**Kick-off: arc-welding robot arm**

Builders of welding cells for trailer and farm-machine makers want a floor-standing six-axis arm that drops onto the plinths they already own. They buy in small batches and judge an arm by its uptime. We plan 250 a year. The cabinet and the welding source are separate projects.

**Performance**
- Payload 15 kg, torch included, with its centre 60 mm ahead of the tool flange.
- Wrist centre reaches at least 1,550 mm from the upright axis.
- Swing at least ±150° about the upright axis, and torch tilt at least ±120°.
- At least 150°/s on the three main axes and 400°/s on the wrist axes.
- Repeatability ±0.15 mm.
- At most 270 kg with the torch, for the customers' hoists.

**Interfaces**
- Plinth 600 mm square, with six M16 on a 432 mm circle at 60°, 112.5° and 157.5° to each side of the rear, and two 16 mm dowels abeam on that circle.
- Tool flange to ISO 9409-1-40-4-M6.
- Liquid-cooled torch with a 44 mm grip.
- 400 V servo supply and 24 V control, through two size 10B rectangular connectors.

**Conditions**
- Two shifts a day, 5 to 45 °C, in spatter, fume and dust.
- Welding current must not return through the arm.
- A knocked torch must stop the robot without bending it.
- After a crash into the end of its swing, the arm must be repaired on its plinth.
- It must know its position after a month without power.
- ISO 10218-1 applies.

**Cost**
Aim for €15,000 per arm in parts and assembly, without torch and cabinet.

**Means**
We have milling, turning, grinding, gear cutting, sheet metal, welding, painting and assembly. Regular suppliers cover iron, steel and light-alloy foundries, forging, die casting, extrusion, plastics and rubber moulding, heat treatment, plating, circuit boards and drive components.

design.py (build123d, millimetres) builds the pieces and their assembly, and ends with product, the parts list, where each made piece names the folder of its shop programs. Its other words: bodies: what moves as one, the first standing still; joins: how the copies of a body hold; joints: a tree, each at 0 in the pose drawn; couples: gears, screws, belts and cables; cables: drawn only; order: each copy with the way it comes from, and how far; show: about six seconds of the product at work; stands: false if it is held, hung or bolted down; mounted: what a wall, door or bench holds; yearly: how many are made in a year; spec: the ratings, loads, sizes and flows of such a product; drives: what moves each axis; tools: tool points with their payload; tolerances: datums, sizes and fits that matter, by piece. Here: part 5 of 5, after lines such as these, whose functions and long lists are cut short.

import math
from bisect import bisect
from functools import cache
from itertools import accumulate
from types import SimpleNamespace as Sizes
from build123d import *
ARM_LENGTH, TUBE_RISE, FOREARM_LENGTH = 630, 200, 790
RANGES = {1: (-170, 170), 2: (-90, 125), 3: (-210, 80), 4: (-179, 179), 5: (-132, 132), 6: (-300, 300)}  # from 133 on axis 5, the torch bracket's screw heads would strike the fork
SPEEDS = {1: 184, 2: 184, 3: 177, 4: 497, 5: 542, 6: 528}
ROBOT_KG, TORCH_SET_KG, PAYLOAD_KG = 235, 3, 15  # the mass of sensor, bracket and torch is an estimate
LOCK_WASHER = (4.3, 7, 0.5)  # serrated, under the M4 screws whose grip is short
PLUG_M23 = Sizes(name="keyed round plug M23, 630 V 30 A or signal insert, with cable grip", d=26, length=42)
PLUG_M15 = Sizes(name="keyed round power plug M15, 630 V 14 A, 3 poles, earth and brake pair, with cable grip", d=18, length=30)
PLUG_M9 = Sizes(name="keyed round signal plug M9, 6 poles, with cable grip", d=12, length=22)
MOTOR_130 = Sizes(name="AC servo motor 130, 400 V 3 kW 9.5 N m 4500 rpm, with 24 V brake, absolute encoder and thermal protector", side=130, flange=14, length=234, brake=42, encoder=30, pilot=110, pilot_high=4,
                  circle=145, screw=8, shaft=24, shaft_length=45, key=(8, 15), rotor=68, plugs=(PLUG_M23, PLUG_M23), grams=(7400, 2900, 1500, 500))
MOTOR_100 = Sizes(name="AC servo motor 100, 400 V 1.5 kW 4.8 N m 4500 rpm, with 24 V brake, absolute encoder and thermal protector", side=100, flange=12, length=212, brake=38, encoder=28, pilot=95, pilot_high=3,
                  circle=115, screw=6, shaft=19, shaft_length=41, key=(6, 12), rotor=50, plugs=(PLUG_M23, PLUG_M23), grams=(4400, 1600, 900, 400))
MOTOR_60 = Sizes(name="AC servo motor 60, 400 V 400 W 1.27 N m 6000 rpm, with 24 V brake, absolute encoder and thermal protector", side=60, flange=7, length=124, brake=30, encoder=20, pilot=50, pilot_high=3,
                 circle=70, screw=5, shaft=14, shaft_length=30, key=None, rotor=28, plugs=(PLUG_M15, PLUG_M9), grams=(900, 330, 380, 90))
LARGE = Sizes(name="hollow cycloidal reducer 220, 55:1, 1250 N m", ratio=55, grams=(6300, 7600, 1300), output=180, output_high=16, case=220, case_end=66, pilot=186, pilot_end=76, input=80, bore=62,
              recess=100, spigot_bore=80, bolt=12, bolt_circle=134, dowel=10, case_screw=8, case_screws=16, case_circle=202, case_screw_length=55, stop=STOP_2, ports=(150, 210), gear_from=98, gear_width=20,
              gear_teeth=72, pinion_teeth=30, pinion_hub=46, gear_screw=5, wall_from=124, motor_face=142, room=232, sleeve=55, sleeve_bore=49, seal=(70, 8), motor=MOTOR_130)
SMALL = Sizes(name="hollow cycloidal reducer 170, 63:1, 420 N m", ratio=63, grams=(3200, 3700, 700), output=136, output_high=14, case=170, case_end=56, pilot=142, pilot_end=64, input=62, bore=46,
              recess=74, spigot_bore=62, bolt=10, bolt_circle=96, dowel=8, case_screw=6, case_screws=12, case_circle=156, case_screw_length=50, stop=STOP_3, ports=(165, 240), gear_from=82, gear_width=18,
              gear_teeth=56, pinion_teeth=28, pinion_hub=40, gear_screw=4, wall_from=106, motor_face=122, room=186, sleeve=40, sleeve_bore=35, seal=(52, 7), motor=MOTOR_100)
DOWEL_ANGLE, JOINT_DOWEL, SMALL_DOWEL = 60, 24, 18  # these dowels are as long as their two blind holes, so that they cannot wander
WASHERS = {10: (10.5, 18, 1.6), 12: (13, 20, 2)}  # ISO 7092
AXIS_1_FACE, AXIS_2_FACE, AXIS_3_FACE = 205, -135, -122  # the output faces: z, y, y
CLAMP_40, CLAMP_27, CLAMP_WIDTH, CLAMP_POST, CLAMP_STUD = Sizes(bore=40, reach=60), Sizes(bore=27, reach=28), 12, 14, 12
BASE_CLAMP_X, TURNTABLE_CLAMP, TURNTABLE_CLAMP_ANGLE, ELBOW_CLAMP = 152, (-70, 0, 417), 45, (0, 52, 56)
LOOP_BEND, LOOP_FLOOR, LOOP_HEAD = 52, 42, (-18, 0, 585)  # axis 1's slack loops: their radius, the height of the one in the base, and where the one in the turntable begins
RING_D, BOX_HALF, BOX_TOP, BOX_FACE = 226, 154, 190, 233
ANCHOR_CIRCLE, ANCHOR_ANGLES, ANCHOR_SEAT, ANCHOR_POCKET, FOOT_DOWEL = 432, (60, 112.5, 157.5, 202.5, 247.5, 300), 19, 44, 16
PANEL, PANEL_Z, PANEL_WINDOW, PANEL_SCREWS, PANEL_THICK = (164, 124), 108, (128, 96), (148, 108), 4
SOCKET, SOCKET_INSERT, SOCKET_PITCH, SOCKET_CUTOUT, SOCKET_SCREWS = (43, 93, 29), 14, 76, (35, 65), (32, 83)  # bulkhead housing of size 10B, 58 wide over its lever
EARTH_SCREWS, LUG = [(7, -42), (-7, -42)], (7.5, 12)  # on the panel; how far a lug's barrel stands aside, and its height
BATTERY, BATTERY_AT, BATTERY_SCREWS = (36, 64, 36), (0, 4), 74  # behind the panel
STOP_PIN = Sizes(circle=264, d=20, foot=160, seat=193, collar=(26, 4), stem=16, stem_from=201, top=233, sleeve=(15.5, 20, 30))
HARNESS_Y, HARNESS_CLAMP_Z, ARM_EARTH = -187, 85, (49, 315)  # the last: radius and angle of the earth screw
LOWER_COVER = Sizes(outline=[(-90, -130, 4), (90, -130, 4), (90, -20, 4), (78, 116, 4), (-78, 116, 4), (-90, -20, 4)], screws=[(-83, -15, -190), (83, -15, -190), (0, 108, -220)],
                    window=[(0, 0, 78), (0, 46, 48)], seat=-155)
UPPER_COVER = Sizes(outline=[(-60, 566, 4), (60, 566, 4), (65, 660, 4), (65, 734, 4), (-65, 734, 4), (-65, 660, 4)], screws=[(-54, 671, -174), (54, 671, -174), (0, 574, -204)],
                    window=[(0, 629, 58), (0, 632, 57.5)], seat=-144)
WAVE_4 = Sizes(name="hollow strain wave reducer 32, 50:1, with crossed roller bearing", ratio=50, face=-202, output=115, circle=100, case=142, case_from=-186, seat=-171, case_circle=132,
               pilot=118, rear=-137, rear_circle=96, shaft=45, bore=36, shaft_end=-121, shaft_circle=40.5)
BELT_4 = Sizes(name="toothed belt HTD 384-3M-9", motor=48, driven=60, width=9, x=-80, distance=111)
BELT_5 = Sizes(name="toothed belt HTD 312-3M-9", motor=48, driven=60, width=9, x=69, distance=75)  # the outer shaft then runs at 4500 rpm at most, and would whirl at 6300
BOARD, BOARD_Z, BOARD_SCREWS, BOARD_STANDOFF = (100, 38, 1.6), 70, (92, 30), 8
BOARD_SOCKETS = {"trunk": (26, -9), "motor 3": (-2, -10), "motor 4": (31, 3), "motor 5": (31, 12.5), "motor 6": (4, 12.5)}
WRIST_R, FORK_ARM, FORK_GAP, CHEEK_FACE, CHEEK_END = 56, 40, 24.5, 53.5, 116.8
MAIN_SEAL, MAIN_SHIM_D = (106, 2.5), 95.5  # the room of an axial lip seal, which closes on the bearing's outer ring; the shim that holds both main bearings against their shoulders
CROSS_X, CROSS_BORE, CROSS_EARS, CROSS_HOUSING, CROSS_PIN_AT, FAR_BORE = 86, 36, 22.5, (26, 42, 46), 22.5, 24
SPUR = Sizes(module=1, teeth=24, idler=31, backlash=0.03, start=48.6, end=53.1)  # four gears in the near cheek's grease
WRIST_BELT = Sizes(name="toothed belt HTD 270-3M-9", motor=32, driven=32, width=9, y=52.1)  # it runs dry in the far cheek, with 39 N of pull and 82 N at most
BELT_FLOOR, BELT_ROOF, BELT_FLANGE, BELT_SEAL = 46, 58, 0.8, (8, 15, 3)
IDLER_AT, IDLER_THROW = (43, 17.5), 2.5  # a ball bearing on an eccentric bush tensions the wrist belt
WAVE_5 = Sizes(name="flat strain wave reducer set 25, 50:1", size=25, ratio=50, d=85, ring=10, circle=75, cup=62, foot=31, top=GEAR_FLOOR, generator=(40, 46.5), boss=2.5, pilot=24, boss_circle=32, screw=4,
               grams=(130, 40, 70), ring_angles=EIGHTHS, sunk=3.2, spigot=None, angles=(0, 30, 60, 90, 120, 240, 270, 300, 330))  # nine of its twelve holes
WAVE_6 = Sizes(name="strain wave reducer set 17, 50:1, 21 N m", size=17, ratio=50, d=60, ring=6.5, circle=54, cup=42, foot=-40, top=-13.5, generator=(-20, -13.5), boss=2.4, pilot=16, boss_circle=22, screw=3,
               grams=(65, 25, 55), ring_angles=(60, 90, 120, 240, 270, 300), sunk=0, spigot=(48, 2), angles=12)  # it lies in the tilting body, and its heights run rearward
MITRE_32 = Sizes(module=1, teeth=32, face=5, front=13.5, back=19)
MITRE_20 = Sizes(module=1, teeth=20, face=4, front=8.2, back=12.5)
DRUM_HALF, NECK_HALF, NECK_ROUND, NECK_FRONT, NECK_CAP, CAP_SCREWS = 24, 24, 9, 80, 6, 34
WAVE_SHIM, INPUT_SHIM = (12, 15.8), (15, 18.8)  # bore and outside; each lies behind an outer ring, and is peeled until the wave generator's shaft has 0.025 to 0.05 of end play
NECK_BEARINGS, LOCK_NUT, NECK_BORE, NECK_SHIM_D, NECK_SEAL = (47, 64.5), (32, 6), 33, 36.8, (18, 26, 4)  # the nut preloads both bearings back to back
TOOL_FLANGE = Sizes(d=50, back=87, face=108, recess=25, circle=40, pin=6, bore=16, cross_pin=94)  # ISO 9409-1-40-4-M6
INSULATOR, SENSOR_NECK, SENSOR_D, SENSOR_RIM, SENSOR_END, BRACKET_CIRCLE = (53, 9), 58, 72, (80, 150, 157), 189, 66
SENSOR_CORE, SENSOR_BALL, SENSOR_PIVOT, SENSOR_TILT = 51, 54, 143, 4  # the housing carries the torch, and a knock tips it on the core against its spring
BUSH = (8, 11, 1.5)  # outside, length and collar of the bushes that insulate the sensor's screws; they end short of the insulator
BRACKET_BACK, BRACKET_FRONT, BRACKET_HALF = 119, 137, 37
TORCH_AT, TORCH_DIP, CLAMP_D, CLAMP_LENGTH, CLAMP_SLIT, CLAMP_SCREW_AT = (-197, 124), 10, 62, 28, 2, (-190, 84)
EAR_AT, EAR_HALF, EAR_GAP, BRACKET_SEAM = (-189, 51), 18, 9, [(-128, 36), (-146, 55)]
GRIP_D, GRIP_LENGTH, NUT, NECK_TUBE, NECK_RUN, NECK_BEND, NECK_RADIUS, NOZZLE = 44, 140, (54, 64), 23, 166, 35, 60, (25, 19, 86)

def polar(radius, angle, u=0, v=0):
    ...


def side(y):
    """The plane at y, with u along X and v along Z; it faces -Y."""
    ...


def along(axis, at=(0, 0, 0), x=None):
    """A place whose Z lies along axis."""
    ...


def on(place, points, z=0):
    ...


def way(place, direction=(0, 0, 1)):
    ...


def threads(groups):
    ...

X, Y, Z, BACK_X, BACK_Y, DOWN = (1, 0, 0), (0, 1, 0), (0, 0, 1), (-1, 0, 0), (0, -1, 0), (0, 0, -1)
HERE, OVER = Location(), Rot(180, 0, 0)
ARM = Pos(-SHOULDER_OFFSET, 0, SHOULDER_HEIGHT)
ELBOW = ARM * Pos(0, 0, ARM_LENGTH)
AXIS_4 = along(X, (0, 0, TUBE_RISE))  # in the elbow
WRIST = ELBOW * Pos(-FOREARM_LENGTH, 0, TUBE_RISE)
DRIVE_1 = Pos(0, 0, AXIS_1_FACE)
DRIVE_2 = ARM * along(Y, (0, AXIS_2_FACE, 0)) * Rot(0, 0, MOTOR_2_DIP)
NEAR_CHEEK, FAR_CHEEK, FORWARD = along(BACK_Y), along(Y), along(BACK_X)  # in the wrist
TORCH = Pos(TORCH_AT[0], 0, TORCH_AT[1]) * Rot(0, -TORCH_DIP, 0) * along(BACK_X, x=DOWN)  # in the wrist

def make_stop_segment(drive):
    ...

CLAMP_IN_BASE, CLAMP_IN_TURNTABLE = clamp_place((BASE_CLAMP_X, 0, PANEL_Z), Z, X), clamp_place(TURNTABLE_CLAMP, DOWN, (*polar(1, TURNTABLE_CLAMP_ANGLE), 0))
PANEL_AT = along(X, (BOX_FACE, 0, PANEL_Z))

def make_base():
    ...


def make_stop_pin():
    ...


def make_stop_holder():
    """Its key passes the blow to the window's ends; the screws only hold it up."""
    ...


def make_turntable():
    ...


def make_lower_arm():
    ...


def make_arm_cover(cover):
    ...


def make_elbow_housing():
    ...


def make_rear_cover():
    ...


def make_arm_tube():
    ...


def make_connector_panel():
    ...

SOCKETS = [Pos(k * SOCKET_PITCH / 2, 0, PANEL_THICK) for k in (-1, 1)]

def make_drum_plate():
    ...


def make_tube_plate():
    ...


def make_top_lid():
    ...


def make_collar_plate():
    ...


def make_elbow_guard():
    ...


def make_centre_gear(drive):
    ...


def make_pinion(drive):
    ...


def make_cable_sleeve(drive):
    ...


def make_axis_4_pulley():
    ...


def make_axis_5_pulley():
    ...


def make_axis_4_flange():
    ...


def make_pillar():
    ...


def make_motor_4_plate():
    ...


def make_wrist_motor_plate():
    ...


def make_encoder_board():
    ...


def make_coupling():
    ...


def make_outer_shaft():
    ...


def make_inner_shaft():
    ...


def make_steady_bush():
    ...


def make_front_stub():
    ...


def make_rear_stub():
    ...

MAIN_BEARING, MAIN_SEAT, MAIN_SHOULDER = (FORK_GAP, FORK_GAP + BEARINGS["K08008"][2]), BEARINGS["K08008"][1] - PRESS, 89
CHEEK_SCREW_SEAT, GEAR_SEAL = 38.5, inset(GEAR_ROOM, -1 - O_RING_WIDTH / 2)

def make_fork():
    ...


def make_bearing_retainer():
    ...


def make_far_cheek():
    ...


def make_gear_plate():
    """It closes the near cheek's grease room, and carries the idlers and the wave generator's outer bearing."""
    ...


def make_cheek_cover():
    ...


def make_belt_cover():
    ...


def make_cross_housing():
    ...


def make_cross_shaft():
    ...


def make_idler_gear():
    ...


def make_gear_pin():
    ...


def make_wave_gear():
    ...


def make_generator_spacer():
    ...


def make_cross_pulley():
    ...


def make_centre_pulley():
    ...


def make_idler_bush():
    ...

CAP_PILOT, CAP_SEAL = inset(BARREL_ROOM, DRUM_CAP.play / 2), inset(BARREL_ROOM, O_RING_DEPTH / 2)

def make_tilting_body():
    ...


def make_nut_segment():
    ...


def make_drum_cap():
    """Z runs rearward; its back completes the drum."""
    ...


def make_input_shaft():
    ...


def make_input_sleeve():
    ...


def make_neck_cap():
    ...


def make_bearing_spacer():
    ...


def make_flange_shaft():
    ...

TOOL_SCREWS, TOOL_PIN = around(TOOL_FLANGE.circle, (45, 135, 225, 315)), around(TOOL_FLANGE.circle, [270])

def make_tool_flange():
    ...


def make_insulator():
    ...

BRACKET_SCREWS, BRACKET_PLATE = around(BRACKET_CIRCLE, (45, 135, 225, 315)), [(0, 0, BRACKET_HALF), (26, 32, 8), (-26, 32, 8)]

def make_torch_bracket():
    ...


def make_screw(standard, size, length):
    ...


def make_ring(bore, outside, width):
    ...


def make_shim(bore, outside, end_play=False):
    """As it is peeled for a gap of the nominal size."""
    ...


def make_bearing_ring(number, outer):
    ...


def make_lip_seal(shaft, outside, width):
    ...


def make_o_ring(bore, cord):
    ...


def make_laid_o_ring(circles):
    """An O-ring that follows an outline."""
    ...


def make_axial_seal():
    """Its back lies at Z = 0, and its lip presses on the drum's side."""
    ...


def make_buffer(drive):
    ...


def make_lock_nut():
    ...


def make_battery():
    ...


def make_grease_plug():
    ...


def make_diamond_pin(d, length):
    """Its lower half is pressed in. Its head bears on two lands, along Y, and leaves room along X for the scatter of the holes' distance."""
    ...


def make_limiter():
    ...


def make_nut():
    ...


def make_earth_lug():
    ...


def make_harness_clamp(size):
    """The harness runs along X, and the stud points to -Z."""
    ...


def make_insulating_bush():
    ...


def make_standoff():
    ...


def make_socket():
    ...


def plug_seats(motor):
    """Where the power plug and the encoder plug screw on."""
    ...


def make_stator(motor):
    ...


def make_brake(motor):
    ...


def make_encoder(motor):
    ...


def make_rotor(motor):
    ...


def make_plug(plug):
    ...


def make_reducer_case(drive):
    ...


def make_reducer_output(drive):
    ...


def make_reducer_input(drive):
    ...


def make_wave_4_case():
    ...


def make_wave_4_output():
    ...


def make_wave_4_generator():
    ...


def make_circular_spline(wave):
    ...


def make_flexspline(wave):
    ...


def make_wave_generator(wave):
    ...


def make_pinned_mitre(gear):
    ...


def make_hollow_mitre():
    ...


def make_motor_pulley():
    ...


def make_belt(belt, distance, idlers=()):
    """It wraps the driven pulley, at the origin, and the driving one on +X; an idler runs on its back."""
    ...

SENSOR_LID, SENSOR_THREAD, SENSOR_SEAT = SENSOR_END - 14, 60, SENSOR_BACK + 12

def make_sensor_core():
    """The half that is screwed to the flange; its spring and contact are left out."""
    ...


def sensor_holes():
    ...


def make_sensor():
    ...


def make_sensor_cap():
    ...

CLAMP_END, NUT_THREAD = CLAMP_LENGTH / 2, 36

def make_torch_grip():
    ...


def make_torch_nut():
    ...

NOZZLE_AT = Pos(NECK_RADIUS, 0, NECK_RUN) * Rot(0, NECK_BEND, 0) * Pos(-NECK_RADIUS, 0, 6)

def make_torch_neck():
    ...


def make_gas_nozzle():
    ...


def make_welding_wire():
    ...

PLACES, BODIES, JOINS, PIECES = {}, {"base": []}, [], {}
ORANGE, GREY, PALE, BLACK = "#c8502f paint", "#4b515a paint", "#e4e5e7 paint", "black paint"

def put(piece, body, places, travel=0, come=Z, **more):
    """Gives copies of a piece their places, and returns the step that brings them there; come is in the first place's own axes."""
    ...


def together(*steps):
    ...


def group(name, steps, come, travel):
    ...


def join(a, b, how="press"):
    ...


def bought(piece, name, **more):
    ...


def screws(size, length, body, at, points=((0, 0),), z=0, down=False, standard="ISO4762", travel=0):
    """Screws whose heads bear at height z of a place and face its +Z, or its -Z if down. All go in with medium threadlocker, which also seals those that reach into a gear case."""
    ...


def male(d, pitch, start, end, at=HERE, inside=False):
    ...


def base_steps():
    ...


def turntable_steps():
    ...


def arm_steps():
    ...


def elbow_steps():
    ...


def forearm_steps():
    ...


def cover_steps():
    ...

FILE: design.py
def torch_steps():
    at, torch = WRIST * FORWARD, WRIST * TORCH
    sensor = f"torch collision sensor, spring-seated, tips {SENSOR_TILT} degrees, with normally closed contact, 24 V"
    neck = "liquid-cooled MIG/MAG torch neck 550 A, 35 degrees, with nut, contact tip and gas nozzle"
    unit = together(put(bought("Sensor core", sensor, grams=220, material="aluminium", finish="aluminium"), "flange", at),
                    put(bought("Collision sensor", sensor, grams=300, material="aluminium", finish=PALE, threads=[*threads(sensor_holes()), male(SENSOR_THREAD, 1, SENSOR_RIM[2] + 4, SENSOR_LID)]), "torch", at))
    bracket = [unit, put("Torch bracket", "torch", WRIST, 40, X), screws(4, 25, "torch", at, BRACKET_SCREWS, BRACKET_BACK - 0.5, True)]
    grip = bought("Torch grip", "liquid-cooled MIG/MAG robot torch body 550 A", grams=650, material="PA6-GF30", finish="black plastic", threads=[male(NUT_THREAD, 1.5, CLAMP_END + 3, CLAMP_END + 26)])
    join("Torch bracket-1", "Torch grip-1", "clamp")
    dowel = put(bought("Insulating dowel", "glass-epoxy dowel 6 x 20", grams=1, material="FR4", finish="green plastic"), "flange", at * Pos(*TOOL_PIN[0], TOOL_FLANGE.face - 6), 40)
    join(dowel, "Tool flange-1")
    join("Gas nozzle-1", "Torch neck-1")
    bush = bought("Insulating bush", f"glass-epoxy collar bush for M6, {BUSH[0]} x {BUSH[1]}", grams=1, material="FR4", finish="green plastic")
    return [dowel, put("Insulator", "flange", at, 30), *group("sensor", bracket, BACK_X, 30), put(bush, "flange", [at * Pos(u, v, SENSOR_SEAT) for u, v in TOOL_SCREWS], 90),
            screws(6, 30, "flange", at, TOOL_SCREWS, SENSOR_SEAT + BUSH[2], travel=90),
            put(bought("Sensor cap", "screw cap of the collision sensor", grams=60, material="aluminium", finish=PALE, threads=[male(SENSOR_THREAD, 1, SENSOR_RIM[2] + 4, SENSOR_LID, inside=True)]), "torch", at, 30),
            put(grip, "torch", torch, 70, DOWN), screws(6, 35, "torch", WRIST * side(EAR_HALF).location, [CLAMP_SCREW_AT], down=True),
            together(put(bought("Torch neck", neck, grams=520, material="copper", finish="black rubber"), "torch", torch, 40),
                     put(bought("Torch nut", neck, grams=110, material="PA6-GF30", finish="#dd6a4a plastic", threads=[male(NUT_THREAD, 1.5, CLAMP_END + 3, CLAMP_END + 26, inside=True)]), "torch", torch),
                     put(bought("Gas nozzle", neck, grams=90, material="copper", finish="nickel"), "torch", torch * NOZZLE_AT),
                     put(bought("Welding wire", neck, grams=0.5, material="steel", finish="copper"), "torch", torch * NOZZLE_AT * Pos(0, 0, NOZZLE[2] - 47)))]


ORDER = [*base_steps(), *turntable_steps(), *arm_steps(), *elbow_steps(), *forearm_steps(), *cover_steps(), *torch_steps()]

for names, material, finish in (
        (["Base"], "ductile iron", GREY), (["Turntable", "Lower arm", "Elbow housing", "Arm tube"], "aluminium A356", ORANGE), (["Torch bracket"], "aluminium A356", PALE),
        (["Lower cover", "Upper cover", "Rear cover"], "PC-ABS V0", "#4b515a plastic"), (["Connector panel"], "mild steel S235", GREY), (["Collar plate"], "aluminium 5052-H32", GREY), (["Top lid", "Elbow guard"], "aluminium 5052-H32", ORANGE),
        (["Drum plate", "Tube plate"], "aluminium 5052-H32", PALE), (["Fork", "Far cheek", "Cheek cover", "Belt cover", "Tilting body", "Drum cap", "Neck cap"], "aluminium 6061-T6", PALE),
        (["Axis 4 flange", "Axis 4 pulley", "Axis 5 pulley", "Pillar", "Motor 4 plate", "Wrist motor plate", "Cross housing"], "aluminium 6061-T6", "aluminium"),
        (["Centre gear 72", "Centre gear 56", "Pinion 30", "Pinion 28", "Cross shaft", "Idler gear", "Wave gear"], "case-hardening steel 16MnCr5", "steel"),
        (["Cable sleeve 55", "Cable sleeve 40", "Outer shaft", "Inner shaft", "Front stub", "Rear stub", "Coupling", "Generator spacer", "Input sleeve", "Bearing spacer", "Idler bush", "Gear pin",
          "Stop segment 220", "Stop segment 170"], "steel C45", "steel"),
        (["Cross pulley", "Centre pulley", "Input shaft", "Flange shaft", "Tool flange", "Stop pin"], "alloy steel 42CrMo4", "steel"), (["Bearing retainer", "Gear plate"], "mild steel S235", "zinc steel"),
        (["Insulator"], "phenolic laminate", "black plastic"), (["Encoder board"], "FR4", "green plastic"), (["Stop holder"], "steel C45", "steel"), (["Nut segment"], "mild steel S235", "steel"),
        (["Steady bush"], "phosphor bronze", "bronze")):
    PIECES.update({name: {"folder": name.lower().replace(" ", "_"), "material": material, "finish": finish} for name in names})


def copies(piece, shape):
    return [place * shape for place in PLACES[piece]]


def hinge(name, on_body, body, at, **more):
    return {"name": name, "type": "hinge", "on": on_body, "moves": body, "at": tuple(at.position), "axis": way(at), **more}


def couple(follows, drive, ratio, follower, driver, **more):
    return {"follows": follows, "drive": drive, **({"ratio": ratio} if ratio else {}), "between": [follower, driver], **more}


LINKS = ["base", "turntable", "lower arm", "elbow", "tube", "tilt", "flange"]
AXES = [DRIVE_1, ARM * along(BACK_Y, (0, AXIS_2_FACE, 0)), ELBOW * along(BACK_Y, (0, AXIS_3_FACE, 0)), ELBOW * AXIS_4 * Pos(0, 0, WAVE_4.face), WRIST * NEAR_CHEEK, WRIST * FORWARD * Pos(0, 0, NECK_FRONT)]
SPINDLES = [  # what turns inside the links: body, the link that carries it, and a copy on its axis
    *((f"input {n}", link, piece) for n, link, piece in ((1, "turntable", "Centre gear 72-1"), (2, "turntable", "Centre gear 72-2"), (3, "elbow", "Centre gear 56-1"))),
    *((f"rotor {n}", link, piece) for n, link, piece in ((1, "turntable", "Pinion 30-1"), (2, "turntable", "Pinion 30-2"), (3, "elbow", "Pinion 28-1"), (4, "elbow", "Motor pulley-1"), (5, "elbow", "Motor pulley-2"))),
    ("wave 4", "elbow", "Axis 4 pulley-1"), ("shaft 5", "tube", "Outer shaft-1"), ("cross 5", "tube", "Cross shaft-1"), ("idler gear 1", "tube", "Idler gear-1"), ("idler gear 2", "tube", "Idler gear-2"),
    ("wave 5", "tube", "Wave gear-1"), ("shaft 6", "tube", "Inner shaft-1"), ("cross 6", "tube", "Cross pulley-1"), ("idler 6", "tube", "Idler bush-1"), ("centre 6", "tilt", "Centre pulley-1"),
    ("wave 6", "tilt", "Input shaft-1")]
TORCH_ASIDE = {5: {"after": {"axis 6": 90}}}  # the torch's grip lies back over the wrist, and is turned aside before axis 5 folds right up
JOINTS = [*(hinge(f"axis {n}", LINKS[n - 1], LINKS[n], AXES[n - 1], range=RANGES[n], **TORCH_ASIDE.get(n, {})) for n in RANGES),
          *(hinge(body, link, body, PLACES[copy.rpartition("-")[0]][int(copy[-1]) - 1]) for body, link, copy in SPINDLES),
          hinge("sensor", "flange", "torch", WRIST * FORWARD * Pos(0, 0, SENSOR_PIVOT), type="ball", holds_by=["Sensor core-1", "Collision sensor-1"],
                range={"tilt": (-SENSOR_TILT, SENSOR_TILT), "lean": (-SENSOR_TILT, SENSOR_TILT), "turn": (-SENSOR_TILT, SENSOR_TILT)})]
COUPLES = [  # each train is given against the link that carries it; the fiftieth of a turn that axis 4 adds to 5 and 6, and 5 to 6, is the controller's to take out
    *(c for n, drive, k in ((1, LARGE, 1), (2, LARGE, 2), (3, SMALL, 1)) for c in (
        couple(f"input {n}", f"axis {n}", drive.ratio, f"Reducer {drive.case} input-{k}", f"Reducer {drive.case} output-{k}", unit=True),
        couple(f"rotor {n}", f"input {n}", -drive.gear_teeth / drive.pinion_teeth, f"Pinion {drive.pinion_teeth}-{k}", f"Centre gear {drive.gear_teeth}-{k}"))),
    couple("wave 4", "axis 4", -WAVE_4.ratio, "Strain wave 32 generator-1", "Strain wave 32 output-1", unit=True), couple("rotor 4", "wave 4", None, "Motor pulley-1", "Axis 4 pulley-1", belt="Belt 4-1"),
    couple("wave 5", "axis 5", -WAVE_5.ratio, "Strain wave 25 generator-1", "Strain wave 25 flexspline-1", unit=True), couple("idler gear 1", "wave 5", -SPUR.teeth / SPUR.idler, "Idler gear-1", "Wave gear-1"),
    couple("idler gear 2", "idler gear 1", -1, "Idler gear-2", "Idler gear-1"), couple("cross 5", "idler gear 2", -SPUR.idler / SPUR.teeth, "Cross shaft-1", "Idler gear-2"),
    couple("shaft 5", "cross 5", -1, "Hollow mitre gear-1", "Pinned mitre gear 32-1"), couple("rotor 5", "shaft 5", None, "Motor pulley-2", "Axis 5 pulley-1", belt="Belt 5-1"),
    couple("wave 6", "axis 6", WAVE_6.ratio, "Strain wave 17 generator-1", "Strain wave 17 flexspline-1", unit=True), couple("centre 6", "wave 6", -1, "Pinned mitre gear 20-3", "Pinned mitre gear 20-1"),
    couple("cross 6", "centre 6", None, "Cross pulley-1", "Centre pulley-1", belt="Wrist belt-1"), couple("shaft 6", "cross 6", -1, "Pinned mitre gear 20-2", "Pinned mitre gear 20-4"),
    couple("idler 6", "cross 6", None, "Bearing 63801 outer ring-1", "Cross pulley-1", belt="Wrist belt-1", crossed=True)]
DRIVES = [  # N m at the joint: the lesser of what the motor gives through its gearing and what the gearing bears
    {"joint": f"axis {n}", "by": [f"Motor {size} stator-{k}", f"Motor {size} rotor-{k}"], "rated": rated, "peak": peak, "speed": SPEEDS[n], "brake": True, **more}
    for n, size, k, rated, peak, more in ((1, 130, 1, 1000, 3000, {}), (2, 130, 2, 1000, 3000, {}), (3, 100, 1, 420, 1050, {}), (4, 60, 1, 55, 165, {}),
                                          (5, 60, 2, 27, 69, {"with": "axis 4"}), (6, 60, 3, 21, 44, {"with": "axis 4"}))]  # motor 6 takes a fiftieth of axis 5's turn too

CROSS_PINNED = [  # each hub is seated first, and its pin hole is then drilled and reamed through both pieces in the jig
    ["Tool flange", "Flange shaft"], ["Inner shaft", "Front stub"], ["Inner shaft", "Rear stub"]]


# ---------------------------------------------------------------- Harness; none of it shows
def stops(body, at, *rows):
    """Points (x, y, z, direction) that a cable passes, in the axes of a place."""
    return [[body, tuple((at * Pos(x, y, z)).position), way(at, tuple(Vector(heading).normalized()))] for x, y, z, heading in rows]


def beside(route, u, v):
    """One cable of a bundle that follows a route without twisting; u and v place it as if the route began upright."""
    out, last, offset = [], Vector(Z), Vector(u, v)
    for body, point, heading in route:
        turn = last.cross(Vector(heading))
        if turn.length > 1e-6:
            offset = offset.rotate(Axis((0, 0, 0), turn), last.get_angle(Vector(heading)))
        out.append([body, tuple(Vector(point) + offset), heading])
        last = Vector(heading)
    return out


def backward(route):
    return [[body, point, tuple(-c for c in heading)] for body, point, heading in route[::-1]]


def plug_end(axis, encoder=False):
    motor, k, body = ((MOTOR_130, axis - 1, "turntable") if axis < 3 else (MOTOR_100, 0, "elbow") if axis == 3 else (MOTOR_60, axis - 4, "elbow"))
    seat = int(encoder == (axis > 3))
    return stops(body, PLACES[f"Motor {motor.side} stator"][k] * plug_seats(motor)[seat], (0, 0, motor.plugs[seat].length, DOWN))


def board_end(name):
    return stops("elbow", PLACES["Encoder board"][0], (*BOARD_SOCKETS[name], BOARD[2] + 6, DOWN))


def lug_end(body, k):
    return stops(body, PLACES["Earth lug"][k], (LUG[0], 0, LUG[1], DOWN))


def socket_start(k, y, z):
    """A place on the back of the power socket (0) or the signal socket (1)."""
    return stops("base", PANEL_AT * SOCKETS[k], (y, z, -SOCKET_INSERT, DOWN))


def in_base(*rows):
    return stops("base", HERE, *rows)


def in_turntable(*rows):
    return stops("turntable", HERE, *rows)


def in_elbow(*rows):
    return stops("elbow", ELBOW, *rows)


def axis_1_route():
    """From the base's clamp round a slack loop on the floor, up the axis, and over a second loop down into the turntable's clamp."""
    r, floor, head, face = LOOP_BEND, LOOP_FLOOR, Vector(LOOP_HEAD), CLAMP_WIDTH / 2
    start, swept = Vector(BASE_CLAMP_X - face, 0, PANEL_Z), Vector(-r, -2 * r, floor)
    chord, leg = (swept - start).normalized(), Vector(*polar(-r - face, TURNTABLE_CLAMP_ANGLE, *TURNTABLE_CLAMP[:2]), head.Z)
    over = leg - head
    return [*in_base((BASE_CLAMP_X, 0, PANEL_Z, BACK_X), (*start, BACK_X), (*(start + swept) / 2, Vector(X) - chord * 2 * chord.X), (*swept, BACK_X), (-2 * r, -r, floor, Y), (-r, 0, floor, X),
                     (0, 0, floor + r, Z)),
            *in_turntable((0, 0, AXIS_1_FACE + LARGE.motor_face + 8, Z), (*head, Z), (*(head + over / 2 + Vector(Z) * over.length / 2), over), (*leg, DOWN), (leg.X, leg.Y, TURNTABLE_CLAMP[2] + r, DOWN)),
            *stops("turntable", CLAMP_IN_TURNTABLE, (-face, 0, 0, X), (face, 0, 0, X))]


AXIS_1_ROUTE = axis_1_route()
ARM_ROUTE = [*in_turntable((-47, 36, 418, (-1, 11, 0)), (-101, 75, 429, (-12, -3, 1)), (-254, 62, 497, (-4, 0.6, 3))),
             *stops("turntable", DRIVE_2, (40, 88, 200, (-1, -0.25, 0)), (0, 45, 200, BACK_Y), (0, 0, 155, DOWN)),
             *stops("lower arm", ARM, (0, -143, 0, BACK_Y), (0, HARNESS_Y, 44, Z), (0, HARNESS_Y, 320, Z), (0, -175, ARM_LENGTH - 42, Z), (0, -133, ARM_LENGTH, Y)),
             *in_elbow((0, 12, 0, Y), (*ELBOW_CLAMP[:2], 40, Z), (*ELBOW_CLAMP[:2], ELBOW_CLAMP[2] + CLAMP_WIDTH / 2, Z))]
RING, RING_AT = 7.8, (0, 7)  # the five cables of the arm lie in a ring, which stands aside in the large clamps


def arm_cable(angle, radius=RING):
    """From the base's clamp through all three hollow joints to the elbow's clamp."""
    return [*beside(AXIS_1_ROUTE, *polar(radius, angle, *RING_AT)), *beside([*AXIS_1_ROUTE, *ARM_ROUTE], *polar(radius, angle))[len(AXIS_1_ROUTE):]]


def fed(k, y, z, route):
    """A cable that swings from its socket's insert to the start of a route in two like arcs."""
    (body, start, heading), end = socket_start(k, y, z)[0], Vector(route[0][1])
    chord = (end - Vector(start)).normalized()
    return [[body, start, heading], [body, tuple((end + Vector(start)) / 2), tuple(chord * 2 * chord.dot(Vector(heading)) - Vector(heading))], *route]

# The cabinet, which is left out, holds the fuses. The power socket takes the phases of motors 1 and 2 on its six 40 A poles, and those of motors 3 to 6 on its 10 A poles.
# The signal socket's 42 poles take the brakes (12), the encoders (6 each for motors 1 and 2, and 12 for the trunk) and the battery (2), which is bridged there to the encoders' backup pairs.
# The brake pairs part from their power cables behind the panel, and ties gather the bundle beyond the turntable's clamp; neither is drawn
# All cables are screened robot cable for 360 degrees of twist a metre. Between its clamps the bundle twists 127 at axis 1, 166 at axis 2 and 265 at axis 3.
# At axis 1 the cables lie untied over 1340, and their loops give and take length; if all the twist gathered in the upright's 490, it would be 346.
# Earth: each power cable's core bonds its motor, and through the bare flange the turntable or elbow. The base's panel and the lower arm have a 4 mm2 wire and a screw of their own.
# Motor rails: six servo amplifiers on 3 x 400 V. Peak 20 A to motors 1 and 2 (4G1.5, d 12; 6.5 A rated), 10 A to motor 3 (4G1, d 10.5), 3.6 A to motors 4 to 6 (4G0.5, d 8.5).
# Brake rail: 24 V, 3.3 A in all, one switched output a motor, on the one pair in its power cable. Each thermal protector reports through its motor's encoder.
# Encoder rail: 5 V, 0.9 A. Encoders 1 and 2 have a cable each; one trunk feeds the encoder board, which fuses the rail and serves encoders 3 to 6.
# Backup rail: 3.6 V, 0.3 mA, from the battery behind the base's panel to all six turn counters; its 19 Ah last seven years without power.
# Stop circuit: the cabinet's two-channel stop takes the torque off all amplifiers and drops the brake rail. The collision sensor's loop joins it in the torch's hose package, which is left out.
CABLES = [{"d": d, "finish": "black rubber", "through": through} for d, through in (
    (12, [*fed(0, -7, -10, beside(AXIS_1_ROUTE, -12, -4.5)), *in_turntable((-49, 26, 398, (8, 5, -4)), (13, 29, 422, (4, -5, 9)), (22, 2, 472, (0, -6, 9))), *plug_end(1)]),
    (6, [*fed(1, 2, 26, beside(AXIS_1_ROUTE, 15.5, 3)), *in_turntable((-38, 19, 451, (7, 4, 7)), (0, 21, 483, (9, -4, 5))), *plug_end(1, True)]),
    (12, [*fed(0, -7, 19, beside(AXIS_1_ROUTE, 7.5, -10.5)), *in_turntable((-62, 58, 450, (-4, 6, 8)), (-128, 90, 518, (-5, 7, 5))), *plug_end(2)]),
    (6, [*fed(1, -7, 16, beside(AXIS_1_ROUTE, 15, -4)), *in_turntable((-64, 37, 454, (-4, 5, 9)), (-118, 99, 530, (-2, 10, 5))), *plug_end(2, True)]),
    (10.5, [*fed(0, -8, 2, arm_cable(270)), *in_elbow((-46, 45, 96, (-10, 1, -2)), (-79, 53, 62, (-2, 0, -10)), (-51, 49, -55, (5, 3, -10)), (22, 94, -134, (10, 9, -2))), *plug_end(3)]),
    (8.5, [*fed(0, 5, -25, arm_cable(187)), *in_elbow((-71, 47, 105, (-10, -4, 1))), *plug_end(4)]),
    (8.5, [*fed(0, 4, 25, arm_cable(345)), *in_elbow((59, 40, 130, (10, 2, 4)), (106, 43, 131, (10, -1, -3))), *plug_end(5)]),
    (8.5, [*fed(0, 3, 14, arm_cable(121)), *in_elbow((70, 45, 158, (10, -2, 4)), (109, 39, 175, (10, -1, 4))), *plug_end(6)]),
    (9, [*fed(1, -5, 4, arm_cable(53)), *in_elbow((61, 58, 131, (10, 3, 7)), (108, 63, 143, (10, 0, 1)), (156, 58, 96, (-2, -3, -10))), *board_end("trunk")]),
    (5, [*backward(board_end("motor 3")), *in_elbow((129, 11, 67, (9, 10, 7)), (131, 52, 100, (-4, 6, 10)), (105, 63, 120, (-10, 1, 3)), (64, 64, 127, BACK_X), (42, 60, 78, (1, -1, -10)),
                                                    (74, 64, -12, (4, 1, -10)), (90, 91, -84, (-4, 6, -10))), *plug_end(3, True)]),
    (5, [*backward(board_end("motor 4")), *in_elbow((125, 33, 95, (-1, 2, 10)), (95, 48, 127, (-10, 3, 6)), (60, 54, 138, (-10, 3, 1)), (-20, 53, 124, (-10, -3, -2)), (-88, 35, 102, (-10, 0, -3))),
         *plug_end(4, True)]),
    (5, [*backward(board_end("motor 5")), *in_elbow((136, 48, 107, (5, 2, 10))), *plug_end(5, True)]),
    (5, [*backward(board_end("motor 6")), *in_elbow((127, 12, 88, (10, 8, 6)), (152, 53, 129, (0, 2, 10)), (154, 54, 174, (1, -2, 10))), *plug_end(6, True)]),
    (4, [*in_base((BOX_FACE - BATTERY[2], 8, 95, BACK_X), (184, 25, 93, (3, 10, -2))), *backward(socket_start(1, 0, -20))]))]
CABLES += [{"d": 4, "finish": "green plastic", "through": through} for through in (
    [*backward(lug_end("base", 1)), *in_base((207, -33, 75, (2, -10, 5))), *backward(socket_start(0, -8, -26))],
    [*backward(lug_end("base", 0)), *in_base((184, 7, 103, (-1, 0, 10))), *arm_cable(19, 12.2)[:len(AXIS_1_ROUTE) + 7],
     *stops("lower arm", ARM, (11, -169, -6, BACK_Y), (20, -185, -17, (1, 0, -1.2))), *lug_end("lower arm", 2)])]

if __name__ == "__main__":
    assembly = Compound(children=[
        *copies("Connector panel", make_connector_panel()),  # Connector panel
        *copies("Base", make_base()),  # Base
        *copies("Stop pin", make_stop_pin()),  # Stop pin
        *copies("Turntable", make_turntable()),  # Turntable
        *copies("Cable sleeve 55", make_cable_sleeve(LARGE)),  # Cable sleeve 55
        *copies("Centre gear 72", make_centre_gear(LARGE)),  # Centre gear 72
        *copies("Pinion 30", make_pinion(LARGE)),  # Pinion 30
        *copies("Stop segment 220", make_stop_segment(LARGE)),  # Stop segment 220
        *copies("Drum plate", make_drum_plate()),  # Drum plate
        *copies("Lower arm", make_lower_arm()),  # Lower arm
        *copies("Axis 4 pulley", make_axis_4_pulley()),  # Axis 4 pulley
        *copies("Pillar", make_pillar()),  # Pillar
        *copies("Motor 4 plate", make_motor_4_plate()),  # Motor 4 plate
        *copies("Elbow housing", make_elbow_housing()),  # Elbow housing
        *copies("Cable sleeve 40", make_cable_sleeve(SMALL)),  # Cable sleeve 40
        *copies("Centre gear 56", make_centre_gear(SMALL)),  # Centre gear 56
        *copies("Pinion 28", make_pinion(SMALL)),  # Pinion 28
        *copies("Stop segment 170", make_stop_segment(SMALL)),  # Stop segment 170
        *copies("Axis 4 flange", make_axis_4_flange()),  # Axis 4 flange
        *copies("Collar plate", make_collar_plate()),  # Collar plate
        *copies("Fork", make_fork()),  # Fork
        *copies("Flange shaft", make_flange_shaft()),  # Flange shaft
        *copies("Bearing spacer", make_bearing_spacer()),  # Bearing spacer
        *copies("Input shaft", make_input_shaft()),  # Input shaft
        *copies("Input sleeve", make_input_sleeve()),  # Input sleeve
        *copies("Drum cap", make_drum_cap()),  # Drum cap
        *copies("Neck cap", make_neck_cap()),  # Neck cap
        *copies("Tilting body", make_tilting_body()),  # Tilting body
        *copies("Tool flange", make_tool_flange()),  # Tool flange
        *copies("Inner shaft", make_inner_shaft()),  # Inner shaft
        *copies("Front stub", make_front_stub()),  # Front stub
        *copies("Rear stub", make_rear_stub()),  # Rear stub
        *copies("Outer shaft", make_outer_shaft()),  # Outer shaft
        *copies("Bearing retainer", make_bearing_retainer()),  # Bearing retainer
        *copies("Far cheek", make_far_cheek()),  # Far cheek
        *copies("Centre pulley", make_centre_pulley()),  # Centre pulley
        *copies("Cross pulley", make_cross_pulley()),  # Cross pulley
        *copies("Idler bush", make_idler_bush()),  # Idler bush
        *copies("Belt cover", make_belt_cover()),  # Belt cover
        *copies("Wave gear", make_wave_gear()),  # Wave gear
        *copies("Generator spacer", make_generator_spacer()),  # Generator spacer
        *copies("Cross housing", make_cross_housing()),  # Cross housing
        *copies("Cross shaft", make_cross_shaft()),  # Cross shaft
        *copies("Gear plate", make_gear_plate()),  # Gear plate
        *copies("Gear pin", make_gear_pin()),  # Gear pin
        *copies("Idler gear", make_idler_gear()),  # Idler gear
        *copies("Cheek cover", make_cheek_cover()),  # Cheek cover
        *copies("Wrist motor plate", make_wrist_motor_plate()),  # Wrist motor plate
        *copies("Axis 5 pulley", make_axis_5_pulley()),  # Axis 5 pulley
        *copies("Coupling", make_coupling()),  # Coupling
        *copies("Encoder board", make_encoder_board()),  # Encoder board
        *copies("Arm tube", make_arm_tube()),  # Arm tube
        *copies("Tube plate", make_tube_plate()),  # Tube plate
        *copies("Top lid", make_top_lid()),  # Top lid
        *copies("Rear cover", make_rear_cover()),  # Rear cover
        *copies("Elbow guard", make_elbow_guard()),  # Elbow guard
        *copies("Lower cover", make_arm_cover(LOWER_COVER)),  # Lower cover
        *copies("Upper cover", make_arm_cover(UPPER_COVER)),  # Upper cover
        *copies("Torch bracket", make_torch_bracket()),  # Torch bracket
        *copies("Insulator", make_insulator()),  # Insulator
        *copies("Stop holder", make_stop_holder()),  # Stop holder
        *copies("Nut segment", make_nut_segment()),  # Nut segment
        *copies("Steady bush", make_steady_bush()),  # Steady bush
        *copies("Power socket", make_socket()),  # Power socket
        *copies("Signal socket", make_socket()),  # Signal socket
        *copies("Earth lug", make_earth_lug()),  # Earth lug
        *copies("Battery", make_battery()),  # Battery
        *copies("Stop sleeve", make_ring(*STOP_PIN.sleeve)),  # Stop sleeve
        *copies("Harness clamp 40", make_harness_clamp(CLAMP_40)),  # Harness clamp 40
        *copies("Reducer 220 case", make_reducer_case(LARGE)),  # Reducer 220 case
        *copies("Reducer 220 output", make_reducer_output(LARGE)),  # Reducer 220 output
        *copies("Reducer 220 input", make_reducer_input(LARGE)),  # Reducer 220 input
        *copies("Motor 130 stator", make_stator(MOTOR_130)),  # Motor 130 stator
        *copies("Motor 130 rotor", make_rotor(MOTOR_130)),  # Motor 130 rotor
        *copies("Motor 130 brake", make_brake(MOTOR_130)),  # Motor 130 brake
        *copies("Motor 130 encoder", make_encoder(MOTOR_130)),  # Motor 130 encoder
        *copies("Motor plug 26", make_plug(PLUG_M23)),  # Motor plug 26
        *copies("Lip seal 55", make_lip_seal(LARGE.sleeve, *LARGE.seal)),  # Lip seal 55
        *copies("Grease plug", make_grease_plug()),  # Grease plug
        *copies("Stop buffer 18", make_buffer(LARGE)),  # Stop buffer 18
        *copies("Washer 12", make_ring(*WASHERS[12])),  # Washer 12
        *copies("Harness clamp 27", make_harness_clamp(CLAMP_27)),  # Harness clamp 27
        *copies("Strain wave 32 case", make_wave_4_case()),  # Strain wave 32 case
        *copies("Strain wave 32 output", make_wave_4_output()),  # Strain wave 32 output
        *copies("Strain wave 32 generator", make_wave_4_generator()),  # Strain wave 32 generator
        *copies("Motor 60 stator", make_stator(MOTOR_60)),  # Motor 60 stator
        *copies("Motor 60 rotor", make_rotor(MOTOR_60)),  # Motor 60 rotor
        *copies("Motor 60 brake", make_brake(MOTOR_60)),  # Motor 60 brake
        *copies("Motor 60 encoder", make_encoder(MOTOR_60)),  # Motor 60 encoder
        *copies("Motor plug 18", make_plug(PLUG_M15)),  # Motor plug 18
        *copies("Motor plug 12", make_plug(PLUG_M9)),  # Motor plug 12
        *copies("Motor pulley", make_motor_pulley()),  # Motor pulley
        *copies("Belt 4", make_belt(BELT_4, BELT_4.distance)),  # Belt 4
        *copies("Reducer 170 case", make_reducer_case(SMALL)),  # Reducer 170 case
        *copies("Reducer 170 output", make_reducer_output(SMALL)),  # Reducer 170 output
        *copies("Reducer 170 input", make_reducer_input(SMALL)),  # Reducer 170 input
        *copies("Motor 100 stator", make_stator(MOTOR_100)),  # Motor 100 stator
        *copies("Motor 100 rotor", make_rotor(MOTOR_100)),  # Motor 100 rotor
        *copies("Motor 100 brake", make_brake(MOTOR_100)),  # Motor 100 brake
        *copies("Motor 100 encoder", make_encoder(MOTOR_100)),  # Motor 100 encoder
        *copies("Lip seal 40", make_lip_seal(SMALL.sleeve, *SMALL.seal)),  # Lip seal 40
        *copies("Stop buffer 10", make_buffer(SMALL)),  # Stop buffer 10
        *copies("Washer 10", make_ring(*WASHERS[10])),  # Washer 10
        *copies("Axial seal", make_axial_seal()),  # Axial seal
        *copies("Lock nut", make_lock_nut()),  # Lock nut
        *copies("Strain wave 17 circular spline", make_circular_spline(WAVE_6)),  # Strain wave 17 circular spline
        *copies("Strain wave 17 flexspline", make_flexspline(WAVE_6)),  # Strain wave 17 flexspline
        *copies("Strain wave 17 generator", make_wave_generator(WAVE_6)),  # Strain wave 17 generator
        *copies("Pinned mitre gear 20", make_pinned_mitre(MITRE_20)),  # Pinned mitre gear 20
        *copies("Drum cap O-ring", make_laid_o_ring(CAP_SEAL)),  # Drum cap O-ring
        *copies("Lip seal 18", make_lip_seal(*NECK_SEAL)),  # Lip seal 18
        *copies("Hollow mitre gear", make_hollow_mitre()),  # Hollow mitre gear
        *copies("Main shim", make_shim(MAIN_SHOULDER, MAIN_SHIM_D)),  # Main shim
        *copies("Neck shim", make_shim(NECK_BORE, NECK_SHIM_D)),  # Neck shim
        *copies("Input shim", make_shim(*INPUT_SHIM, end_play=True)),  # Input shim
        *copies("Wave shim", make_shim(*WAVE_SHIM, end_play=True)),  # Wave shim
        *copies("Lip seal 8", make_lip_seal(*BELT_SEAL)),  # Lip seal 8
        *copies("Wrist belt", make_belt(WRIST_BELT, CROSS_X, [IDLER_AT])),  # Wrist belt
        *copies("Strain wave 25 flexspline", make_flexspline(WAVE_5)),  # Strain wave 25 flexspline
        *copies("Strain wave 25 circular spline", make_circular_spline(WAVE_5)),  # Strain wave 25 circular spline
        *copies("Strain wave 25 generator", make_wave_generator(WAVE_5)),  # Strain wave 25 generator
        *copies("Pinned mitre gear 32", make_pinned_mitre(MITRE_32)),  # Pinned mitre gear 32
        *copies("Shim ring", make_ring(8.05, 10, CHEEK_FACE - SPUR.end)),  # Shim ring
        *copies("Gear plate O-ring", make_laid_o_ring(GEAR_SEAL)),  # Gear plate O-ring
        *copies("Nut M5", make_nut()),  # Nut M5
        *copies("Belt 5", make_belt(BELT_5, BELT_5.distance)),  # Belt 5
        *copies("Standoff", make_standoff()),  # Standoff
        *copies("Sensor core", make_sensor_core()),  # Sensor core
        *copies("Collision sensor", make_sensor()),  # Collision sensor
        *copies("Insulating dowel", make_ring(0, 6, 20)),  # Insulating dowel
        *copies("Insulating bush", make_insulating_bush()),  # Insulating bush
        *copies("Sensor cap", make_sensor_cap()),  # Sensor cap
        *copies("Torch grip", make_torch_grip()),  # Torch grip
        *copies("Torch neck", make_torch_neck()),  # Torch neck
        *copies("Torch nut", make_torch_nut()),  # Torch nut
        *copies("Gas nozzle", make_gas_nozzle()),  # Gas nozzle
        *copies("Welding wire", make_welding_wire()),  # Welding wire
        *copies("Diamond pin 10x24", make_diamond_pin(10, 24)),  # Diamond pin 10x24
        *copies("Diamond pin 8x24", make_diamond_pin(8, 24)),  # Diamond pin 8x24
        *copies("Diamond pin 6x18", make_diamond_pin(6, SMALL_DOWEL)),  # Diamond pin 6x18
        *copies("Diamond pin 3x8", make_diamond_pin(3, 8)),  # Diamond pin 3x8
        *copies("Lock washer 4", make_ring(*LOCK_WASHER)),  # Lock washer 4
        *copies("Compression limiter", make_limiter()),  # Compression limiter
        *copies("Bearing 63801 inner ring", make_bearing_ring("63801", outer=False)),  # Bearing 63801 inner ring
        *copies("Bearing 63801 outer ring", make_bearing_ring("63801", outer=True)),  # Bearing 63801 outer ring
        *copies("Bearing 6801 inner ring", make_bearing_ring("6801", outer=False)),  # Bearing 6801 inner ring
        *copies("Bearing 6801 outer ring", make_bearing_ring("6801", outer=True)),  # Bearing 6801 outer ring
        *copies("Bearing 6807 inner ring", make_bearing_ring("6807", outer=False)),  # Bearing 6807 inner ring
        *copies("Bearing 6807 outer ring", make_bearing_ring("6807", outer=True)),  # Bearing 6807 outer ring
        *copies("Bearing 686 inner ring", make_bearing_ring("686", outer=False)),  # Bearing 686 inner ring
        *copies("Bearing 686 outer ring", make_bearing_ring("686", outer=True)),  # Bearing 686 outer ring
        *copies("Bearing 688 inner ring", make_bearing_ring("688", outer=False)),  # Bearing 688 inner ring
        *copies("Bearing 688 outer ring", make_bearing_ring("688", outer=True)),  # Bearing 688 outer ring
        *copies("Bearing 688A inner ring", make_bearing_ring("688A", outer=False)),  # Bearing 688A inner ring
        *copies("Bearing 688A outer ring", make_bearing_ring("688A", outer=True)),  # Bearing 688A outer ring
        *copies("Bearing 6905 inner ring", make_bearing_ring("6905", outer=False)),  # Bearing 6905 inner ring
        *copies("Bearing 6905 outer ring", make_bearing_ring("6905", outer=True)),  # Bearing 6905 outer ring
        *copies("Bearing 698 inner ring", make_bearing_ring("698", outer=False)),  # Bearing 698 inner ring
        *copies("Bearing 698 outer ring", make_bearing_ring("698", outer=True)),  # Bearing 698 outer ring
        *copies("Bearing 71904 inner ring", make_bearing_ring("71904", outer=False)),  # Bearing 71904 inner ring
        *copies("Bearing 71904 outer ring", make_bearing_ring("71904", outer=True)),  # Bearing 71904 outer ring
        *copies("Bearing K08008 inner ring", make_bearing_ring("K08008", outer=False)),  # Bearing K08008 inner ring
        *copies("Bearing K08008 outer ring", make_bearing_ring("K08008", outer=True)),  # Bearing K08008 outer ring
        *copies("Button screw M3x16", make_screw("ISO7380", 3, 16)),  # Button screw M3x16
        *copies("Button screw M3x6", make_screw("ISO7380", 3, 6)),  # Button screw M3x6
        *copies("Button screw M4x10", make_screw("ISO7380", 4, 10)),  # Button screw M4x10
        *copies("Button screw M4x5", make_screw("ISO7380", 4, 5)),  # Button screw M4x5
        *copies("Button screw M5x12", make_screw("ISO7380", 5, 12)),  # Button screw M5x12
        *copies("Cap screw M10x40", make_screw("ISO4762", 10, 40)),  # Cap screw M10x40
        *copies("Cap screw M12x40", make_screw("ISO4762", 12, 40)),  # Cap screw M12x40
        *copies("Cap screw M3x10", make_screw("ISO4762", 3, 10)),  # Cap screw M3x10
        *copies("Cap screw M3x12", make_screw("ISO4762", 3, 12)),  # Cap screw M3x12
        *copies("Cap screw M3x16", make_screw("ISO4762", 3, 16)),  # Cap screw M3x16
        *copies("Cap screw M3x6", make_screw("ISO4762", 3, 6)),  # Cap screw M3x6
        *copies("Cap screw M3x8", make_screw("ISO4762", 3, 8)),  # Cap screw M3x8
        *copies("Cap screw M4x10", make_screw("ISO4762", 4, 10)),  # Cap screw M4x10
        *copies("Cap screw M4x16", make_screw("ISO4762", 4, 16)),  # Cap screw M4x16
        *copies("Cap screw M4x25", make_screw("ISO4762", 4, 25)),  # Cap screw M4x25
        *copies("Cap screw M4x5", make_screw("ISO4762", 4, 5)),  # Cap screw M4x5
        *copies("Cap screw M4x6", make_screw("ISO4762", 4, 6)),  # Cap screw M4x6
        *copies("Cap screw M4x8", make_screw("ISO4762", 4, 8)),  # Cap screw M4x8
        *copies("Cap screw M5x12", make_screw("ISO4762", 5, 12)),  # Cap screw M5x12
        *copies("Cap screw M5x16", make_screw("ISO4762", 5, 16)),  # Cap screw M5x16
        *copies("Cap screw M5x20", make_screw("ISO4762", 5, 20)),  # Cap screw M5x20
        *copies("Cap screw M5x25", make_screw("ISO4762", 5, 25)),  # Cap screw M5x25
        *copies("Cap screw M5x50", make_screw("ISO4762", 5, 50)),  # Cap screw M5x50
        *copies("Cap screw M6x25", make_screw("ISO4762", 6, 25)),  # Cap screw M6x25
        *copies("Cap screw M6x30", make_screw("ISO4762", 6, 30)),  # Cap screw M6x30
        *copies("Cap screw M6x35", make_screw("ISO4762", 6, 35)),  # Cap screw M6x35
        *copies("Cap screw M6x50", make_screw("ISO4762", 6, 50)),  # Cap screw M6x50
        *copies("Cap screw M6x60", make_screw("ISO4762", 6, 60)),  # Cap screw M6x60
        *copies("Cap screw M8x30", make_screw("ISO4762", 8, 30)),  # Cap screw M8x30
        *copies("Cap screw M8x55", make_screw("ISO4762", 8, 55)),  # Cap screw M8x55
        *copies("Cap screw M8x70", make_screw("ISO4762", 8, 70)),  # Cap screw M8x70
        *copies("Countersunk screw M3x10", make_screw("ISO10642", 3, 10)),  # Countersunk screw M3x10
        *copies("Countersunk screw M3x12", make_screw("ISO10642", 3, 12)),  # Countersunk screw M3x12
        *copies("Countersunk screw M3x8", make_screw("ISO10642", 3, 8)),  # Countersunk screw M3x8
        *copies("Countersunk screw M4x10", make_screw("ISO10642", 4, 10)),  # Countersunk screw M4x10
        *copies("Countersunk screw M4x6", make_screw("ISO10642", 4, 6)),  # Countersunk screw M4x6
        *copies("O-ring 110x1.5", make_o_ring(110, 1.5)),  # O-ring 110x1.5
        *copies("O-ring 139x2", make_o_ring(139, 2)),  # O-ring 139x2
        *copies("O-ring 183x2", make_o_ring(183, 2)),  # O-ring 183x2
        *copies("O-ring 24x1.5", make_o_ring(24, 1.5)),  # O-ring 24x1.5
        *copies("O-ring 37x1.5", make_o_ring(37, 1.5)),  # O-ring 37x1.5
        *copies("O-ring 40x2", make_o_ring(40, 2)),  # O-ring 40x2
        *copies("O-ring 55x2", make_o_ring(55, 2)),  # O-ring 55x2
        *copies("O-ring 95x1.5", make_o_ring(95, 1.5)),  # O-ring 95x1.5
        *copies("Pin 10x24", make_ring(0, 10, 24)),  # Pin 10x24
        *copies("Pin 3x14", make_ring(0, 3, 14)),  # Pin 3x14
        *copies("Pin 3x18", make_ring(0, 3, 18)),  # Pin 3x18
        *copies("Pin 3x6", make_ring(0, 3, 6)),  # Pin 3x6
        *copies("Pin 3x8", make_ring(0, 3, 8)),  # Pin 3x8
        *copies("Pin 6x16", make_ring(0, 6, 16)),  # Pin 6x16
        *copies("Pin 6x18", make_ring(0, 6, SMALL_DOWEL)),  # Pin 6x18
        *copies("Pin 6x45", make_ring(0, 6, 45)),  # Pin 6x45
        *copies("Pin 8x24", make_ring(0, 8, 24)),  # Pin 8x24
        *copies("Set screw M4x6", make_screw("ISO4026", 4, 6)),  # Set screw M4x6
        *copies("Set screw M5x6", make_screw("ISO4026", 5, 6)),  # Set screw M5x6
        *copies("Set screw M6x8", make_screw("ISO4026", 6, 8)),  # Set screw M6x8
    ])

product = {
    "name": "Six-axis welding robot with forked wrist and torch",
    "yearly": 250,
    "pieces": PIECES,
    "bodies": BODIES,
    "joins": JOINS,
    "joints": JOINTS,
    "couples": COUPLES,
    "drives": DRIVES,
    "tolerances": {"together": CROSS_PINNED},
    "tools": [{"on": "Tool flange-1", "at": on(WRIST * FORWARD, [(0, 0)], TOOL_FLANGE.face)[0], "payload_kg": PAYLOAD_KG}],
    "cables": CABLES,
    "order": ORDER,
    "show": [
        {"move": {"axis 1": -45, "axis 2": 15, "axis 3": 10, "axis 5": 35}, "seconds": 1.2},
        {"move": {"axis 1": -35, "axis 2": 40, "axis 3": -5, "axis 4": 30, "axis 5": 20, "axis 6": -40}, "seconds": 0.9},
        {"move": {"axis 1": 0, "axis 2": 24, "axis 3": 17, "axis 4": 0, "axis 5": 12, "axis 6": 0}, "seconds": 1, "steady": True},
        {"move": {"axis 1": 35, "axis 2": 40, "axis 3": -5, "axis 4": -30, "axis 5": 20, "axis 6": 40}, "seconds": 1, "steady": True},
        {"move": {"axis 1": 130, "axis 2": -15, "axis 3": -15, "axis 4": 100, "axis 5": 60, "axis 6": 170}, "seconds": 1.3},
        {"move": {f"axis {n}": 0 for n in RANGES}, "seconds": 1.4}],
    "stands": False,
    "mounted": ["Base-1"],
    "spec": {"grams": 1000 * (ROBOT_KG + TORCH_SET_KG), "volts": 400, "loads": [{"on": "Tool flange-1", "newtons": round(9.81 * PAYLOAD_KG)}],
             "mates": [["Tool flange-1", "PCD 40"], ["Base-1", f"PCD {ANCHOR_CIRCLE}"]]},
}
